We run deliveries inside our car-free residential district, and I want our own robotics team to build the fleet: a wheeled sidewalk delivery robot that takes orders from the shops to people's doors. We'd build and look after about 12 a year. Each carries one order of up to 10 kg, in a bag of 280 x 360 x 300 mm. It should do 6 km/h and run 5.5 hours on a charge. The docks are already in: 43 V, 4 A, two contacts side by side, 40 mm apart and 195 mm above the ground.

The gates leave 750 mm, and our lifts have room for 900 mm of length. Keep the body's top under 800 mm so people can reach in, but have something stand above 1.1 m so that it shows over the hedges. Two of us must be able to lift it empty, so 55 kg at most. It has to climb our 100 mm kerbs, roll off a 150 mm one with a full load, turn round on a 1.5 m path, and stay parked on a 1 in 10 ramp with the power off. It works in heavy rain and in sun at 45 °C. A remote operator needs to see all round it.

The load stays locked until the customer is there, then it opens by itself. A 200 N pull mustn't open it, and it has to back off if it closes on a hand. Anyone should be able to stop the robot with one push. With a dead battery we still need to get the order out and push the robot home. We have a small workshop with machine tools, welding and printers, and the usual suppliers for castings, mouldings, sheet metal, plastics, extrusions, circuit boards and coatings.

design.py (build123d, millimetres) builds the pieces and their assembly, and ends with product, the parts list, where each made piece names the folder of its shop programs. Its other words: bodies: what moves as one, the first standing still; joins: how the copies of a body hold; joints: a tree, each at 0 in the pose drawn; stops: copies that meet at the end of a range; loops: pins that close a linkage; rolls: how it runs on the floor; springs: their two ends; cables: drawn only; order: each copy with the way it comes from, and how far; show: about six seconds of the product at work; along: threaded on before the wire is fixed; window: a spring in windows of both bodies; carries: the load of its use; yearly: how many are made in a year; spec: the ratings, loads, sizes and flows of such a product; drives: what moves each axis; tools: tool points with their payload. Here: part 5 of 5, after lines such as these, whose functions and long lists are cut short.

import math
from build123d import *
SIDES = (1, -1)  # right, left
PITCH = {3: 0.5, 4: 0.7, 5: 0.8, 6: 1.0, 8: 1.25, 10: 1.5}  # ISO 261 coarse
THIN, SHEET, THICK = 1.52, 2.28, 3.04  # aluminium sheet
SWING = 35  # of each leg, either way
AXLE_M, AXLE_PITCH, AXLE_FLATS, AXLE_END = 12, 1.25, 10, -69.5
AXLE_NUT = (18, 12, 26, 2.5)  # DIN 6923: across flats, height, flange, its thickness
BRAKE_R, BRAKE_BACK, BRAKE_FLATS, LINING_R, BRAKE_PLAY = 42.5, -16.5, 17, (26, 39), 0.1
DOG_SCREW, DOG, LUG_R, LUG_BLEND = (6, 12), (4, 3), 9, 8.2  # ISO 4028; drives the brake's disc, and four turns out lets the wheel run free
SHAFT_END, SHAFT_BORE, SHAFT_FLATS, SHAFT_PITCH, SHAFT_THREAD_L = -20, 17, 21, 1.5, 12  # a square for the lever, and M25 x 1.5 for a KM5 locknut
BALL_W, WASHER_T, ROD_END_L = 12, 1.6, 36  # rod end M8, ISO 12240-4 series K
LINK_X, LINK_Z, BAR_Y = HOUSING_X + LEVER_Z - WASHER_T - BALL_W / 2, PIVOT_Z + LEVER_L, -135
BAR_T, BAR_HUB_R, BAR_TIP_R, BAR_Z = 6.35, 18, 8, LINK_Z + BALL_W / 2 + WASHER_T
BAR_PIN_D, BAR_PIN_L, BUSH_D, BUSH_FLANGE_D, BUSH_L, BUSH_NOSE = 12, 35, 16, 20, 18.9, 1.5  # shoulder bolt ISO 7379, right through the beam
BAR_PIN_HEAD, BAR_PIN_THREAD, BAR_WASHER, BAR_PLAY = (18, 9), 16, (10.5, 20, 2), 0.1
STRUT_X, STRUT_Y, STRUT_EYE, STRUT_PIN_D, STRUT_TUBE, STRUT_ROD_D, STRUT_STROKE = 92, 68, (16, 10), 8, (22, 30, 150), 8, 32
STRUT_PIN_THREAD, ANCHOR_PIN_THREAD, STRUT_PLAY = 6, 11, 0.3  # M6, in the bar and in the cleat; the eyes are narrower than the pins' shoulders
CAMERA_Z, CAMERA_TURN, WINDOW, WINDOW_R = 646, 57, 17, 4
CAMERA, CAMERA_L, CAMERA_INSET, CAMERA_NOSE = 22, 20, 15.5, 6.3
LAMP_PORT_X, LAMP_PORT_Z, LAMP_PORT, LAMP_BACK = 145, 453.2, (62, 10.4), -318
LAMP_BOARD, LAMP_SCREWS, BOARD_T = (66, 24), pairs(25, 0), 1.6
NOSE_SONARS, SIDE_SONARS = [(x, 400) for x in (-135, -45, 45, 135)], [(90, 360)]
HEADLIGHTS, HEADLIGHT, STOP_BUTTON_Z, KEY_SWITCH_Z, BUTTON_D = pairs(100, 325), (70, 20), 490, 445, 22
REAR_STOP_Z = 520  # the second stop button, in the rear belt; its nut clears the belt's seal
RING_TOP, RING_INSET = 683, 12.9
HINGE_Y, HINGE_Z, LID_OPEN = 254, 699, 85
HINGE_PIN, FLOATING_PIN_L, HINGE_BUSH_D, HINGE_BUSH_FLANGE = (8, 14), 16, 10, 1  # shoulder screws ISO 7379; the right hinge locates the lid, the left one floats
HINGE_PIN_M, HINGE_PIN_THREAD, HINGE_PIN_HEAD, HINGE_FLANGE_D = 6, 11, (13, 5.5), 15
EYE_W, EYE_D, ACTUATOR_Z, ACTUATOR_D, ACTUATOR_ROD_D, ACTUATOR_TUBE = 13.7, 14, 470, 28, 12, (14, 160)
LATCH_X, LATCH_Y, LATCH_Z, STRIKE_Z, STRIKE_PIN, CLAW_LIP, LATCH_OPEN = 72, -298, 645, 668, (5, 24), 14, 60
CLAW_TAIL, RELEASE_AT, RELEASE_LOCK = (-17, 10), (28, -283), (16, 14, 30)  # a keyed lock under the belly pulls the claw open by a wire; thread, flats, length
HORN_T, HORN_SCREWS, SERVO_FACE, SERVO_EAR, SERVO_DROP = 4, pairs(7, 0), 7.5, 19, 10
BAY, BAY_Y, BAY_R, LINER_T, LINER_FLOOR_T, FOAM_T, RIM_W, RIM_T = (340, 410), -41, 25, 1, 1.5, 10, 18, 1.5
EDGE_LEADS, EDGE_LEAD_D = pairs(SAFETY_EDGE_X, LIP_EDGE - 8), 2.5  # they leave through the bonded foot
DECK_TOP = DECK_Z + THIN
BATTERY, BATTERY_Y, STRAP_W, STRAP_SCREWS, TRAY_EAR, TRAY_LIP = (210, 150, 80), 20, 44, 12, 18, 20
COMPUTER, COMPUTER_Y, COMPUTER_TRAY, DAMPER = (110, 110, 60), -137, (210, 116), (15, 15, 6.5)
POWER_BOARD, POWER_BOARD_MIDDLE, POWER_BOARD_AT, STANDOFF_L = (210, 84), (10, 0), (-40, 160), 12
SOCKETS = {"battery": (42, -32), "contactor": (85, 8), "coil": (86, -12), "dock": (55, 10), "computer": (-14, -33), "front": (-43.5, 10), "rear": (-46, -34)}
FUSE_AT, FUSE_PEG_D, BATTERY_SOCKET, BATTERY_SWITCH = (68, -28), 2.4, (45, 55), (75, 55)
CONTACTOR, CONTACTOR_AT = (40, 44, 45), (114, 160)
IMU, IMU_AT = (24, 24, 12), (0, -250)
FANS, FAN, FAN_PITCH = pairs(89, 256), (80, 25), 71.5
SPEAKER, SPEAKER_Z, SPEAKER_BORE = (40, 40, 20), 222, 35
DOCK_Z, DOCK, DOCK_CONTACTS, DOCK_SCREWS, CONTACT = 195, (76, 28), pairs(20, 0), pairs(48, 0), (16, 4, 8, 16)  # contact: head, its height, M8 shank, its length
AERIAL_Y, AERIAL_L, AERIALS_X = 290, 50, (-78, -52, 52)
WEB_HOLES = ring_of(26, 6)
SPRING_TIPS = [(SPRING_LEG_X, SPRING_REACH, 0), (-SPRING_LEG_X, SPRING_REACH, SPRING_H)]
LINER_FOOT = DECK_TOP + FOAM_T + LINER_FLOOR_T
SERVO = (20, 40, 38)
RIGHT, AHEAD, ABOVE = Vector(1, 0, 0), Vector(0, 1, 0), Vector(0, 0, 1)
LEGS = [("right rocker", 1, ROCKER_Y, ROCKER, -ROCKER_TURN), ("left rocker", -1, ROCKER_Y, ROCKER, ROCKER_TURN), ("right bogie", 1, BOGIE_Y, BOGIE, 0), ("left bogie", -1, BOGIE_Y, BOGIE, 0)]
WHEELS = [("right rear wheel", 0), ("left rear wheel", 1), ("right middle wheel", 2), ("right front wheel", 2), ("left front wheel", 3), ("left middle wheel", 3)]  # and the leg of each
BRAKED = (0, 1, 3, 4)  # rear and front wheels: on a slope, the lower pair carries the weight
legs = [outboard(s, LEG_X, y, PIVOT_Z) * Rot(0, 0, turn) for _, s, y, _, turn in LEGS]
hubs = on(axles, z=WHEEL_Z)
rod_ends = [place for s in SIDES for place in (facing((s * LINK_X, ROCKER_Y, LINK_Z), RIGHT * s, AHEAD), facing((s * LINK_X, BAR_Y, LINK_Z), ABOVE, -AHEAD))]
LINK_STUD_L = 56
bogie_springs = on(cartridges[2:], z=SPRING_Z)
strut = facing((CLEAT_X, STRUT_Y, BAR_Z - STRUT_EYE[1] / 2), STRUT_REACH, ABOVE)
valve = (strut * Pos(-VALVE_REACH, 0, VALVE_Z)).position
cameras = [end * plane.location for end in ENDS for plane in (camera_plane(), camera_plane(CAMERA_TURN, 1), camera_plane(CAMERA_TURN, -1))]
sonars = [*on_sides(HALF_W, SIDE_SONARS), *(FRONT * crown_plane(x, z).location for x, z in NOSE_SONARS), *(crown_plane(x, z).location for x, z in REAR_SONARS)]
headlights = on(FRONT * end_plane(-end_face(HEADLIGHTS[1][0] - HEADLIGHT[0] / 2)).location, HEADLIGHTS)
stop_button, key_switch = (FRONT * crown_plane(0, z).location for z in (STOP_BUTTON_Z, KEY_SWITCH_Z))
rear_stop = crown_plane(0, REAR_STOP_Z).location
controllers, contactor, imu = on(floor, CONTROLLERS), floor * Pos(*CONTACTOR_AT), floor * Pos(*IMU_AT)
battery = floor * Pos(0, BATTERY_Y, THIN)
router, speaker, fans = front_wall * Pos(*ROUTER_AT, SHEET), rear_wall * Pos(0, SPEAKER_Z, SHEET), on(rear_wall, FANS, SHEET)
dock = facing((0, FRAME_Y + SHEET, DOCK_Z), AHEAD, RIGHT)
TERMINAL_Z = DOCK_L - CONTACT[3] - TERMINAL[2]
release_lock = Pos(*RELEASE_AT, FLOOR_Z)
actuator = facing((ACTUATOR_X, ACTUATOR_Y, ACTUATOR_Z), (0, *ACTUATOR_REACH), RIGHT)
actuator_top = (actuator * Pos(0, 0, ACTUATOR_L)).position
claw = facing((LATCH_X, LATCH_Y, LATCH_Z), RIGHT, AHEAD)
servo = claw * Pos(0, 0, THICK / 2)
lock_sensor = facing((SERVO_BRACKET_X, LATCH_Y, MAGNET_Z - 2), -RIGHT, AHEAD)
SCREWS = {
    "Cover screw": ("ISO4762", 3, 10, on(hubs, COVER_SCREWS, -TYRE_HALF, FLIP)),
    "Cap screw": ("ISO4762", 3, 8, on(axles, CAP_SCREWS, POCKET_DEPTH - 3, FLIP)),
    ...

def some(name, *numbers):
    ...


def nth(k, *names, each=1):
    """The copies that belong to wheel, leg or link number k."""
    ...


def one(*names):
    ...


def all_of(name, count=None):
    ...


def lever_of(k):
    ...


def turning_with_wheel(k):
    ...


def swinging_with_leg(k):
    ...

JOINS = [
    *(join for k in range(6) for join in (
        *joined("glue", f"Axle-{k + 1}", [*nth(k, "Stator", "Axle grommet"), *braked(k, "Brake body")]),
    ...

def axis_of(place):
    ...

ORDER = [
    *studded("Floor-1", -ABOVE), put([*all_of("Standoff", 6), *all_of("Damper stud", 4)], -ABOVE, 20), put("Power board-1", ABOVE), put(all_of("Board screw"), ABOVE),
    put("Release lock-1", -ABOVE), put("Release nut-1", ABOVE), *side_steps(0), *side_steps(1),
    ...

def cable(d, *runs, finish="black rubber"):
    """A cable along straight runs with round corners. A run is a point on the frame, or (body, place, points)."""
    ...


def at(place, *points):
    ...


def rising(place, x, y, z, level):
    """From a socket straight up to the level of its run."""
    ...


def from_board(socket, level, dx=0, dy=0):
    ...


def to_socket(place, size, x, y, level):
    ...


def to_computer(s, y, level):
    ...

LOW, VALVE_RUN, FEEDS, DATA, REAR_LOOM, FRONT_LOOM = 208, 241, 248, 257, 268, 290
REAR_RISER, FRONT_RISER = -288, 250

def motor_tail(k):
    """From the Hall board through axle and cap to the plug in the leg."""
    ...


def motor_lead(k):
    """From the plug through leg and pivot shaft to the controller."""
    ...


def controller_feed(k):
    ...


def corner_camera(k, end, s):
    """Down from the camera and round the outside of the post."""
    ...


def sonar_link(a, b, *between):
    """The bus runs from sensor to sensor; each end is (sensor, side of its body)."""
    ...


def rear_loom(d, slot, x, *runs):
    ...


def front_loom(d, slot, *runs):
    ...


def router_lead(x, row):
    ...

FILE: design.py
# The key switch (off, push, run) turns the battery on through its protection board. Rails, all from the power board:
#   36 V battery, 44 A peak      battery lead (2 x 6 mm2); 6.3 A fuse for the converters
#   43 V dock, 4 A               dock leads; through two blocking diodes in series and a 6.3 A fuse to the battery
#   36 V drives, 39 A peak       through the 40 A fuse and the contactor, after a precharge; a 10 A fuse and a feed for each of the six controllers
#   36 V brakes, 0.7 A peak      from the battery side, through a 2 A fuse, both poles of the brake relay, and a chopper that holds at 18 V; the motors cannot feed it
#   12 V computer, 3 A           computer lead with CAN; the computer supplies cameras (coax), inertial unit and speaker
#   12 V auxiliaries, 5 A        front loom: router, headlights, ultrasonic LIN bus, stop button; rear loom: tail lamps, fans, valve of the strut, second stop button
#   12 V safe, 3 A               through the stop relay: enable of the six controllers, lid actuator (front loom), latch servo (rear loom)
#   5 V, 1 A                     safety controller; rear loom: lock sensor, cargo mat; front loom: safety edges, position of the lid actuator
# A feed has 4 x 0.75 mm2 for the power, and 4 x 0.14 mm2 for CAN, enable and brake. Each controller (15 A peak) drives one motor, and
# reads its Hall board and encoder, through one motor lead (3 x 1 mm2 and 10 x 0.14 mm2, FEP) with a plug in the leg.
# Both stop buttons and the watchdog's switch lie in series with the coils of stop relay, brake relay and contactor. Any of them takes the
# gate supply from the controllers, the power from lid and latch, and the current from the brakes, whatever the drive rail does.
# With the key at "push" only the brake relay can pull in, so the brakes are held off and all drives stay dead; with a flat battery the dog screws free the wheels.
# Mean draw at 6 km/h: computer and sensors 34 W, lamps, fans and coils 6, converters 3, brakes 6, controllers 3, motors 25: 77 W, and 6 more at night.
# A spot turn on dry paving takes the middle motors to their peak for its few seconds; a turn on the move asks less. The fans rest while the lid is open.
# The looms are tied to the frame beside each plug, and the sheet edges that they cross wear trim; ties, trim and the plugs in the body are left out
CABLES = [
    *(lead(k) for k in range(6) for lead in (motor_tail, motor_lead)),
    *(cable(1, (LEGS[n][0], hub, [(6, WEB_HOLES[1][1], 10), (*WEB_HOLES[1], 10), (*WEB_HOLES[1], -5), (8, 27, -5)])) for hub, (_, n) in zip(hubs, WHEELS)),  # encoders
    *(cable(1.5, (LEGS[WHEELS[k][1]][0], hubs[k], [(6, 25, -10.5), (6, 19, -10.5), (6, 19, BRAKE_BACK)])) for k in BRAKED),
    cable(1.5, at(release_lock, (0, 0, RELEASE_LOCK[2])), ("latch", claw, [(*CLAW_TAIL, -THICK / 2 - 0.7)]), finish="stainless steel"),  # release wire
    *(controller_feed(k) for k in range(6)),
    cable(8, *rising(battery, *BATTERY_SOCKET, BATTERY[2] + 8, REAR_LOOM), *from_board(SOCKETS["battery"], REAR_LOOM)[::-1], finish="red rubber"),
    cable(2.5, at(key_switch, (0, 0, -38), (0, 0, -70)), (10, 285, KEY_SWITCH_Z - 40), (10, 285, REAR_LOOM + 10), *rising(battery, *BATTERY_SWITCH, BATTERY[2] + 8, REAR_LOOM + 10)[::-1]),
    *(cable(5, *from_board(SOCKETS["contactor"], LOW + 6, dy=s * 3.6), *to_socket(contactor, CONTACTOR, 0, s * 12, LOW + 6), finish="red rubber") for s in SIDES),
    cable(2.5, *from_board(SOCKETS["coil"], LOW - 2), *to_socket(contactor, CONTACTOR, 0, 0, LOW - 2)),
    *(cable(3, at(dock, (s * 15, 0, TERMINAL_Z), (s * 15, 0, -40)), (15 + s * 2.5, 215, DOCK_Z), *from_board(SOCKETS["dock"], DOCK_Z, s * 2.5)[::-1], finish=colour) for s, colour in zip(SIDES, ("red rubber", "black rubber"))),
    cable(5, *from_board(SOCKETS["computer"], FEEDS), *to_computer(-1, 42, FEEDS)),
    cable(3, *to_socket(imu, IMU, 0, 0, FEEDS)[::-1], *to_computer(-1, -10, FEEDS)),
    cable(2.5, at(speaker, (14, SPEAKER[1] / 2, 12), (14, 78, 12), (14, 78, -30)), (14, -230, DATA), *to_computer(1, -20, DATA)),
    cable(4, router_lead(-6, -1), (-104, FRONT_RISER, DATA), (-104, 60, DATA), *to_computer(-1, 20, DATA), finish="blue rubber"),
    *(cable(2, router_lead(u, 1), (x, FRONT_RISER, 640), (x, FRONT_RISER, RING_TOP + 5), (x, AERIAL_Y - AERIAL_L / 2, RING_TOP + 5)) for u, x in zip((-24, -8, 8, 24), sorted((0, *AERIALS_X)))),
    cable(3, at(cameras[0], (0, 0, -CAMERA_L)), (0, REAR_RISER, CAMERA_Z), (0, REAR_RISER, DATA), *to_computer(-1, -30, DATA)),
    *(cable(3, *corner_camera(k, -1, s), (s * 45, REAR_RISER, 500), (s * 45, REAR_RISER, DATA), *to_computer(s, -42, DATA)) for k, s in ((1, 1), (2, -1))),
    cable(3, at(cameras[3], (0, 0, -CAMERA_L)), (0, 285, CAMERA_Z), (25, 285, 560), (25, 285, DATA), (62, 215, DATA), (62, 0, DATA), *to_computer(1, 42, DATA)),
    *(cable(3, *corner_camera(k, 1, s), (s * 135, 270, 520), (s * 135, 270, DATA), (s * 111, 225, DATA), (s * 111, 0, DATA), *to_computer(s, 6, DATA)) for k, s in ((4, -1), (5, 1))),
    *(rear_loom(3, slot, s * 98, (s * 108, REAR_RISER, REAR_LOOM), (s * 108, REAR_RISER, LAMP_PORT_Z - 40), (s * LAMP_PORT_X, REAR_RISER, LAMP_PORT_Z), (s * LAMP_PORT_X, LAMP_BACK + BOARD_T, LAMP_PORT_Z)) for slot, s in ((-3, -1), (3, 1))),
    *(rear_loom(2.5, slot, s * 25, (s * 25, -260, REAR_LOOM), (s * 25, -285, 286), (s * 25, -315, 286), (s * (FANS[1][0] - FAN[0] / 2), -315, 286)) for slot, s in ((-2, -1), (0, 1))),
    cable(2, *from_board(SOCKETS["rear"], REAR_LOOM + 6, -3.5), (-20, -20, REAR_LOOM + 6), (0, BAY_Y, REAR_LOOM + 20), (0, BAY_Y, DECK_TOP)),  # cargo mat
    cable(2.5, *from_board(SOCKETS["rear"], VALVE_RUN, 2, -3), (valve.X, valve.Y, VALVE_RUN), tuple(valve)),
    rear_loom(2, 1, 70, (90, -280, REAR_LOOM), (90, -280, lock_sensor.position.Z), at(lock_sensor, (-7, 0, 2.5))),
    rear_loom(3, 2, 85, (99, REAR_RISER, REAR_LOOM), (99, REAR_RISER, 500), at(servo, (0, -70, 38), (0, -SERVO_DROP - SERVO[1] / 2, 38))),
    front_loom(3, -2, (-91, 200, FRONT_LOOM), (-64, FRONT_RISER, FRONT_LOOM), ("frame", router, router_lead(6, -1)[2][::-1])),
    *(front_loom(3, slot, (s * 50, 270, FRONT_LOOM), (s * 50, 313, FRONT_LOOM), (s * 100, 313, HEADLIGHTS[0][1]), at(headlights[s < 0], (0, 0, -24))) for slot, s in ((-1, -1), (1, 1))),
    front_loom(3, 0, (0, 270, FRONT_LOOM), (0, 270, STOP_BUTTON_Z), at(stop_button, (0, 0, -38))),
    cable(2.5, *from_board(SOCKETS["rear"], REAR_LOOM + 12, dy=3.5), (-9, -150, REAR_LOOM + 12), (-9, REAR_RISER, REAR_LOOM + 12), (-9, REAR_RISER, REAR_STOP_Z), at(rear_stop, (-9, 0, -38))),
    front_loom(2.5, -3, (-95, 225, FRONT_LOOM), (-10, 280, FRONT_LOOM + 20), (-10, 280, KEY_SWITCH_Z - 6), at(key_switch, (6, -6, -55), (6, -6, -38))),
    front_loom(3, 2, (45, 240, FRONT_LOOM), (45, 240, NOSE_SONARS[1][1]), at(sonars[3], (0, 0, -45), (0, 0, -20))),
    front_loom(4, 3, (70, 225, FRONT_LOOM), (70, 225, 420), ("actuator", actuator, [(-ACTUATOR_D, 0, -12), (-ACTUATOR_D, 0, ACTUATOR_TUBE[0])])),
    *(cable(EDGE_LEAD_D, *from_board(SOCKETS["front"], FRONT_LOOM + 20, s * 7, -3.5), (s * 40, 220, FRONT_LOOM + 20), (s * 40, 220, 440), (x, y, 560), (x, y, RING_TOP)) for s, (x, y) in zip((-1, 1), EDGE_LEADS)),
    *(sonar_link((k, 1), (k + 1, -1)) for k in (2, 3, 4)),
    *(sonar_link((k, end * s), (n, -end * s), (s * 206, end * 290, 400), (s * 185, end * 322, 400)) for k, s in enumerate(SIDES) for end, n in ((1, 2 + 3 * k), (-1, 7 - k))),
]


# ================================================================ the product
def made(material, finish, *names):
    return {name: {"folder": name.lower().replace(" ", "_"), "material": material, "finish": finish} for name in names}


def unit(name, finish, material, grams, *threads):
    return {"bought": name, "finish": finish, "material": material, "grams": grams, **({"threads": list(threads)} if threads else {})}


def thread(male, d, start, end, pitch=None):
    return {"male": male, "d": d, "pitch": pitch or PITCH[d], "from": list(start), "to": list(end)}


def hinge(name, parent, at, axis=RIGHT, **more):
    return {"name": name, "type": "hinge", "on": parent, "moves": name, "at": list(at), "axis": list(axis), **more}


ALUMINIUM, SHEET_ALUMINIUM, STEEL = "aluminium 6061-T6", "aluminium 5052-H32", "alloy steel 42CrMo4"  # the steel is bought quenched and tempered
BLACK, GLOSS, SILVER, PALE, SLATE = "#1c1d20 plastic", "#0b0b0d paint", "#b9b9b8 paint", "#e4e5e6 plastic", "#2b3138 paint"
MOTOR = "frameless outer-rotor brushless motor 118 x 20, 18 slots, 20 poles, 36 V, 3 N m rated, 10 N m peak"
BRAKE = "spring-applied brake 85 mm, 8 N m, 36 V, 1.5 W held off after a pull-in pulse"
ENCODER = "magnetic ring encoder 52 mm, 5 V, 4096 counts"
ROD_END = "rod end M8 female, ISO 12240-4"
ACTUATOR = "back-drivable linear actuator 12 V 20 W, 300 N, 75 mm stroke, with 8 mm eyes, an end stop that bears 1.5 kN at rest, end switches, 5 V position output, holding brake, slip clutch (400 N), and a current-limiting H-bridge"  # it closes with 100 N
STRUT = "spring-centred hydraulic damper 8/22, 32 mm stroke each way, 40 N + 5 N/mm, with a lock-out that holds 1000 N (solenoid 12 V 4 W, free without current)"
LATCH_SERVO = "standard servo 12 V, 2 N m stall, metal gears, sealed"

product = {
    "name": "Six-wheeled sidewalk delivery robot",
    "yearly": 12,
    "pieces": {
        **made("ASA", BLACK, "Rear tub", "Grille", "Right tub", "Left tub", "Chin"),
        **made("ASA", SILVER, "Rear belt", "Right belt", "Left belt", "Nose"),
        **made("PC", GLOSS.replace("paint", "plastic"), "Rear band", "Right band", "Left band", "Front band"),
        **made("ASA", PALE, "Lid skin", "Roof"),
        **made("PA12", BLACK, "Side boss", "End boss", "Corner bracket", "End carrier", "Right carrier", "Left carrier", "Dock block", "Fan duct", "Speaker duct", "Gutter", "Liner grip"),
        **made("PA12", SLATE.replace("paint", "plastic"), "Rocker cover", "Bogie cover"),
        **made("PA12", "#ff8a66 plastic", "Flag"),
        **made("PETG", "#f5200f plastic", "Right lens", "Left lens"),
        **made("FR4", "green", "Lamp board", "Power board"),
        **made(ALUMINIUM, SLATE, "Rocker", "Bogie"),
        **made(ALUMINIUM, GLOSS, "Mast bracket", "Floor", "Top ring"),
        **made(ALUMINIUM, "aluminium", "Hub shell", "Hub cover", "Pivot housing", "Pivot spacer", "Stop post", "Side plate", "Post", "Hinge arm", "Hinge pylon", "Foot block", "Striker", "Ferrule", "Computer tray"),
        **made(ALUMINIUM, "aluminium", "Rear bulkhead", "Front bulkhead", "Deck", "Cleat", "Tie bar", "Latch cheek", "Mast stay", "Nut bar"),
        **made("aluminium 6063-T6", "aluminium", "Rail", "Lid spar", "Lid crossbar"),
        **made(SHEET_ALUMINIUM, "aluminium", "Battery tray", "Battery strap", "Servo bracket"),
        **made("aluminium 7075-T6", "aluminium", "Pivot shaft", "Cross beam"),
        **made(STEEL, "zinc steel", "Axle", "Crank", "Stop lever", "Differential bar"),
        **made("stainless steel 304", "stainless steel", "Pivot shim", "Claw"),
        **made("stainless steel 303", "stainless steel", "Axle sleeve"),
        **made("spring steel", "zinc steel", "Bogie spring"),
        **made("phosphor bronze", "bronze", "Bar bush"),
        **made("brass C360", "nickel", "Dock contact"),
        **made("ABS", "light grey plastic", "Liner wall", "Liner floor", "Liner rim", "Lid plate"),
        **made("foam", "dark grey foam", "Liner jacket", "Liner pad", "Lid core", "Gasket", "Strap pad", "Hatch dam", "Striker dam", "Rim seal"),
        **made("foam", "black foam", "Grille backing"),
        **{name: {"bought": f"{standard} {'' if standard == 'TAPPING' else 'M'}{d}x{length}"} for name, (standard, d, length, _) in SCREWS.items() if standard != "ISO7380-2"},
        **{name: unit(f"flanged button head screw ISO 7380-2 M{d} x {length}", "zinc steel", "steel", round(1.2 + length / 8, 1), thread(True, d, (0, 0, 0), (0, 0, -length)))
           for name, (standard, d, length, _) in SCREWS.items() if standard == "ISO7380-2"},
        **{name: {"bought": standard} for name, standard in (
            ("Insert", "INSERT M5x8"), ("Set screw", "ISO4026 M4x8"), ("Hub inner ring", "BEARING 6002"), ("Pivot inner ring", "BEARING 6005"),
            ("O-ring", "ORING 115x2"), ("Flange dowel", "ISO2338 5x12"), ("Housing dowel", "ISO2338 6x12"), ("Striker pin", "ISO2338 5x24"),
            ("Ball washer", "ISO7089 M8"), ("Jam nut", "ISO4035 M8"), ("Link stud", f"ROD M8x{LINK_STUD_L}"), ("Standoff", f"STANDOFF M3x{STANDOFF_L}"), ("Claw pin", "ISO2338 6x28"), ("Magnet", "MAGNET 5x2"),
            ("Unit stud", "STUD M4x12"), ("Damper stud", "STUD M4x8"), ("Unit nut", "ISO10511 M4"), ("Fan nut", "ISO10511 M4"), ("Hanger nut", "ISO10511 M4"),
            ("Lever pin", "ISO2338 8x30"), ("Frame pin", "ISO2338 8x40"), ("Bar washer", "ISO7089 M10"), ("Bar nut", "ISO7040 M10"), ("Contact nut", "ISO4035 M8"))},
        "Hub outer ring": {"bought": "BEARING 6002", "grams": 20},  # 31 g with its inner ring
        "Pivot outer ring": {"bought": "BEARING 6005", "grams": 50},  # 80 g with its inner ring
        "Tyre": unit("solid scooter tyre 200 x 54", "black rubber", "rubber", 650),
        "Stator": unit(MOTOR, "copper", "electrical steel", 530),
        "Rotor": unit(MOTOR, "steel", "steel", 275),
        "Hall board": unit("Hall sensor board 5 V with three slot sensors and phase terminals", "green plastic", "FR4", 6),
        "Encoder head": unit(ENCODER, "black plastic", "PBT", 2),
        "Encoder ring": unit(ENCODER, "dark grey plastic", "ferrite", 12),
        "Brake body": unit(BRAKE, "zinc steel", "steel", 340),
        "Brake disc": unit(BRAKE, "dark grey plastic", "steel", 60),
        "Dog screw": unit("set screw with dog point ISO 4028 M6 x 12, with a locking patch", "zinc steel", "steel", 2, thread(True, DOG_SCREW[0], (0, 0, 0), (0, 0, DOG[1] - DOG_SCREW[1]))),
        "Axle nut": unit("flange nut DIN 6923 M12 x 1.25", "zinc steel", "steel", 19, thread(False, AXLE_M, (0, 0, 0), (0, 0, AXLE_NUT[1]), AXLE_PITCH)),
        "Motor plug": unit("sealed keyed motor connector 9.5 mm, 3 x 15 A and 10 signals, mated pair", "black plastic", "TPU", 6),
        "Hub seal": unit("shaft seal 20 x 28 x 4, DIN 3760, NBR", "black rubber", "rubber NBR", 3),
        "Band seal": unit("polyurethane sealant, black, from a cartridge", "black rubber", "rubber", 22),
        "Belt seal": unit("EPDM sponge T profile 14 x 3, self-adhesive, cut to length", "black rubber", "rubber EPDM", 31),
        "Port seal": unit("closed-cell EPDM foam tube 54 x 6, cut to length", "black foam", "foam", 3),
        "Safety edge": unit("sealed miniature safety edge 8 x 7, self-adhesive, switches at 10 N, with 8k2 end resistor", "black rubber", "TPE", 18),
        "Lid lip": unit("EPDM lip profile 17 mm, light grey, cut to length", "#e4e5e6 rubber", "rubber EPDM", 18),
        "Drain pipe": unit("rigid PVC tube 8 x 10, cut to length", "grey plastic", "PVC", 21),
        "Roof washer": unit("EPDM sealing washer 4 x 9 x 1.5", "black rubber", "rubber", 0.1),
        "Hub shim": unit("shim ring DIN 988 15 x 21 x 0.3", "steel", "steel", 0.4),
        "Pivot seal": unit("shaft seal 32 x 47 x 7, DIN 3760, NBR", "black rubber", "rubber NBR", 10),
        "Axle grommet": unit("silicone grommet sleeve 6 x 7, cut to length", "black rubber", "silicone", 0.5),
        "Cable bush": unit("PVC cable bush tube 16 x 17, cut to length", "black plastic", "PVC", 4),
        "Locknut": unit("self-locking shaft nut KM5, M25 x 1.5", "zinc steel", "steel", 28, thread(False, 25, (0, 0, 0), (0, 0, 7), SHAFT_PITCH)),
        "Buffer": unit("polyurethane buffer sleeve 20 x 12 x 12", "yellow rubber", "rubber", 3),
        "Bar pin": unit("shoulder screw ISO 7379 12 x 35, M10", "blackened steel", "steel", 55, thread(True, 10, (0, 0, -BAR_PIN_L), (0, 0, -BAR_PIN_L - BAR_PIN_THREAD))),
        "Strut": unit(STRUT, "black paint", "steel", 190),
        "Strut rod": unit(STRUT, "chrome", "steel", 55),
        "Strut pin": unit("shoulder screw 8 x 10, M6 x 6", "blackened steel", "steel", 10, thread(True, 6, (0, 0, -STRUT_EYE[1]), (0, 0, -STRUT_EYE[1] - STRUT_PIN_THREAD))),
        "Anchor pin": unit("shoulder screw ISO 7379 8 x 10, M6", "blackened steel", "steel", 11, thread(True, 6, (0, 0, -STRUT_EYE[1]), (0, 0, -STRUT_EYE[1] - ANCHOR_PIN_THREAD))),
        "Hinge pin": unit("shoulder screw ISO 7379 8 x 14, M6, A2", "stainless steel", "stainless steel", 13, thread(True, HINGE_PIN_M, (0, 0, -HINGE_PIN[1]), (0, 0, -HINGE_PIN[1] - HINGE_PIN_THREAD))),
        "Floating pin": unit("shoulder screw ISO 7379 8 x 16, M6, A2", "stainless steel", "stainless steel", 14, thread(True, HINGE_PIN_M, (0, 0, -FLOATING_PIN_L), (0, 0, -FLOATING_PIN_L - HINGE_PIN_THREAD))),
        "Hinge bush": unit("flanged polymer bush 8 x 10 x 14", "cream plastic", "acetal (POM)", 0.7),
        "Rod end": unit(ROD_END, "zinc steel", "steel", 36, thread(False, 8, (ROD_END_L, 0, 0), (ROD_END_L - 17, 0, 0))),
        "Rod end ball": unit(ROD_END, "steel", "steel", 10),
        "Slot nut": unit("T-slot nut M6, slot 8", "zinc steel", "steel", 10, thread(False, 6, (0, 0, -0.5), (0, 0, -7.5))),
        "Mast": unit("pultruded fibreglass rod 9 x 610", "black plastic", "fibreglass", 72),
        "Actuator": unit(ACTUATOR, "aluminium", "aluminium", 340),
        "Actuator rod": unit(ACTUATOR, "aluminium", "aluminium", 60),
        "Servo": unit(LATCH_SERVO, "black plastic", "PA6", 58),
        "Servo horn": unit(LATCH_SERVO, "aluminium", "aluminium", 5, *(thread(False, 3, (x, y, 0), (x, y, HORN_T)) for x, y in HORN_SCREWS)),
        "Lock sensor": unit("sealed Hall switch 5 V", "black plastic", "PBT", 2),
        "Release lock": unit("keyed emergency release lock M16 with pull-out core", "chrome", "zinc", 38, thread(True, RELEASE_LOCK[0], (0, 0, 0), (0, 0, RELEASE_LOCK[2]), 1)),
        "Release nut": unit("panel nut M16 x 1", "nickel", "brass", 4, thread(False, RELEASE_LOCK[0], (0, 0, 0), (0, 0, 4), 1)),
        "Battery": unit("lithium-ion battery pack 36 V 500 Wh, 10S7P 18650, with 50 A protection board, thermistor and switch input", "#2f6fc0 plastic", "PC-ABS V0", 3800),
        "Controller": unit("potted field-oriented motor controller 36 V, 15 A peak, with sealed plugs, CAN, safe-torque-off input and a feed-through for the brake", "aluminium", "aluminium", 95),
        "Computer": unit("embedded computer 12 V 20 W with heat sink, camera inputs and CAN", "dark grey paint", "aluminium", 720),
        "Contactor": unit("DC contactor 48 V 60 A, coil 12 V with economiser, 1 W", "black plastic", "PBT", 150),
        "Inertial unit": unit("inertial measurement unit 5 V", "red paint", "aluminium", 15),
        "Router": unit("LTE, Wi-Fi and RTK satellite router 12 V 5 W", "grey paint", "aluminium", 170),
        "Speaker": unit("sealed speaker 40 mm, 4 ohm 3 W", "black plastic", "ABS", 35),
        "Fan": unit("fan 80 x 25, 12 V 2 W, with a potted motor, IP68", "black plastic", "PBT", 85),
        "Fan filter": unit("fan filter 80 mm with a water-repellent mat, IP54", "black plastic", "PP", 14),
        "Damper": unit("rubber bobbin 15 x 15, M4 female at both ends", "black rubber", "rubber", 6, thread(False, 4, (0, 0, 0), (0, 0, DAMPER[2])), thread(False, 4, (0, 0, DAMPER[1]), (0, 0, DAMPER[1] - DAMPER[2]))),
        "Ring terminal": unit("ring terminal DIN 46234 M4, 2.5 mm2", "tin", "copper", 0.3),
        "Camera": unit("sealed wide-angle camera 22 mm, 12 V 1 W over coax", "#6d7073 plastic", "aluminium", 22),
        "Ultrasonic sensor": unit("ultrasonic sensor 16 mm in a rubber sleeve, 12 V, bus", "#111113 plastic", "PBT", 12),
        "Headlight": unit("sealed LED light bar 70 x 20, 12 V 3 W", "white plastic", "PC", 30),
        "Stop button": unit("sealed emergency stop button 22 mm, IP67, 2 NC, 24 V 3 A", "red plastic", "PA6", 40, thread(True, BUTTON_D, (0, 0, 0), (0, 0, -38), 1)),
        "Key switch": unit("sealed key switch 22 mm, IP67, three positions, three contacts, 48 V 2 A", "chrome", "zinc", 45, thread(True, BUTTON_D, (0, 0, 0), (0, 0, -38), 1)),
        "Button nut": unit("panel nut M22 x 1", "black plastic", "PA6", 2, thread(False, BUTTON_D, (0, 0, 0), (0, 0, 5), 1)),
        "Satellite antenna": unit("adhesive GNSS patch antenna 50 x 50", "black plastic", "ABS", 45),
        "Radio antenna": unit("adhesive LTE and Wi-Fi antenna 50 x 14", "black plastic", "ABS", 8),
        "Cargo mat": unit("pressure sensor mat 120 x 120, 5 V", "black plastic", "PET", 14),
    },
    "bodies": {
        "frame": ["Floor-1"],
        **{name: swinging_with_leg(k) for k, (name, *_) in enumerate(LEGS)},
        **{name: turning_with_wheel(k) for k, (name, _) in enumerate(WHEELS)},
        "differential": [*one("Differential bar", "Bar bush", "Strut pin"), *all_of("Bar screw"), *some("Rod end ball", 2, 4), *some("Ball washer", 2, 4)],
        **{name: [*nth(k, "Link stud"), *nth(k, "Rod end", "Jam nut", each=2)] for k, name in enumerate(("right link", "left link"))},
        "strut": ["Strut-1"],
        "strut rod": ["Strut rod-1"],
        "lid": [*one("Lid plate", "Lid skin", "Lid lip", "Lid core", "Lid crossbar", "Striker", "Striker pin", "Magnet"), *nth(0, "Hinge arm", "Hinge bush", "Lid spar", "Striker screw", each=2), *all_of("Arm screw"), "Hinge pin-3"],
        "actuator": ["Actuator-1"],
        "actuator rod": ["Actuator rod-1"],
        "latch": [*one("Claw", "Servo horn"), *all_of("Claw screw")],
    },
    "joins": JOINS,

    "joints": [
        *(hinge(name, "frame", legs[k].position, range=[-SWING, SWING], holds_by="load") for k, (name, *_) in enumerate(LEGS)),
        *(hinge(name, LEGS[leg][0], hubs[k].position, -RIGHT) for k, (name, leg) in enumerate(WHEELS)),
        hinge("differential", "frame", (0, BAR_Y, BAR_Z), ABOVE),
        *({**hinge(name, LEGS[k][0], rod_ends[2 * k].position), "type": "ball"} for k, name in enumerate(("right link", "left link"))),
        hinge("strut", "frame", strut.position, ABOVE),
        {**hinge("strut rod", "strut", strut.position, axis_of(strut)), "type": "slide"},
        hinge("latch", "frame", claw.position, range=[0, LATCH_OPEN]),
        hinge("lid", "frame", (0, HINGE_Y, HINGE_Z), -RIGHT, range=[0, LID_OPEN], after={"latch": LATCH_OPEN}, holds_by=one("Actuator", "Actuator rod")),
        hinge("actuator", "frame", actuator.position),
        {**hinge("actuator rod", "actuator", actuator.position, axis_of(actuator)), "type": "slide"},
    ],
    "loops": [
        *({"between": [name, "differential"], "type": "ball", "at": list(rod_ends[2 * k + 1].position), "axis": [0, 0, 1]} for k, name in enumerate(("right link", "left link"))),
        {"between": ["strut rod", "differential"], "at": [STRUT_X, BAR_Y, strut.position.Z], "axis": [0, 0, 1]},
        {"between": ["actuator rod", "lid"], "at": list(actuator_top), "axis": [1, 0, 0]},
    ],
    "springs": [{"copy": f"Bogie spring-{k + 1}", **{end: [body, list((place * Pos(*tip)).position)] for end, body, tip in zip(("from", "to"), ("frame", LEGS[k + 2][0]), SPRING_TIPS)}, "window": True}
                for k, place in enumerate(bogie_springs)],
    "stops": [
        *({"joint": LEGS[k][0], "at": s * SWING, "between": [lever_of(k), f"Buffer-{2 * k + 1 + (s * LEGS[k][1] < 0)}"]} for k in range(4) for s in SIDES),
        {"joint": "lid", "at": LID_OPEN, "between": one("Actuator rod", "Actuator")},
    ],
    "drives": [
        *({"joint": name, "by": nth(k, "Stator", "Rotor"), "rated": 3, "peak": 10, "speed": 955, "brake": k in BRAKED} for k, (name, _) in enumerate(WHEELS)),
        {"joint": "actuator rod", "by": one("Actuator", "Actuator rod"), "rated": 300, "peak": 400, "speed": 17, "brake": True},  # 25 N at the lid's edge slips its clutch
        {"joint": "latch", "by": one("Servo", "Servo horn"), "rated": 0.7, "peak": 2, "speed": 300},
    ],
    "rolls": {"along": [0, 1, 0], "wheels": [[name, f"Tyre-{k + 1}"] for k, (name, _) in enumerate(WHEELS)]},
    "tools": [{"on": "Liner floor-1", "at": [0, BAY_Y, LINER_FOOT], "payload_kg": 10}],
    "carries": [{"on": ["Liner floor-1"], "newtons": 100}],
    "cables": CABLES,
    "order": ORDER,
    "show": [
        {"move": {"roll": 600}, "seconds": 1.5},
        {"move": {"right bogie": 18, "left bogie": 18}, "seconds": 0.5},
        {"move": {"right bogie": 0, "left bogie": 0, "right rocker": -12}, "seconds": 0.5},
        {"move": {"right rocker": 0, "roll": 900}, "seconds": 0.7},
        {"move": {"latch": LATCH_OPEN}, "seconds": 0.4},
        {"move": {"lid": LID_OPEN}, "seconds": 1.5},
        {"move": {"lid": 0}, "seconds": 1.2},
        {"move": {"latch": 0}, "seconds": 0.4},
    ],
    "spec": {"size": [652, 805, 1268], "grams": 40000, "volts": 36, "watts": 80, "run_hours": 5.5},
}
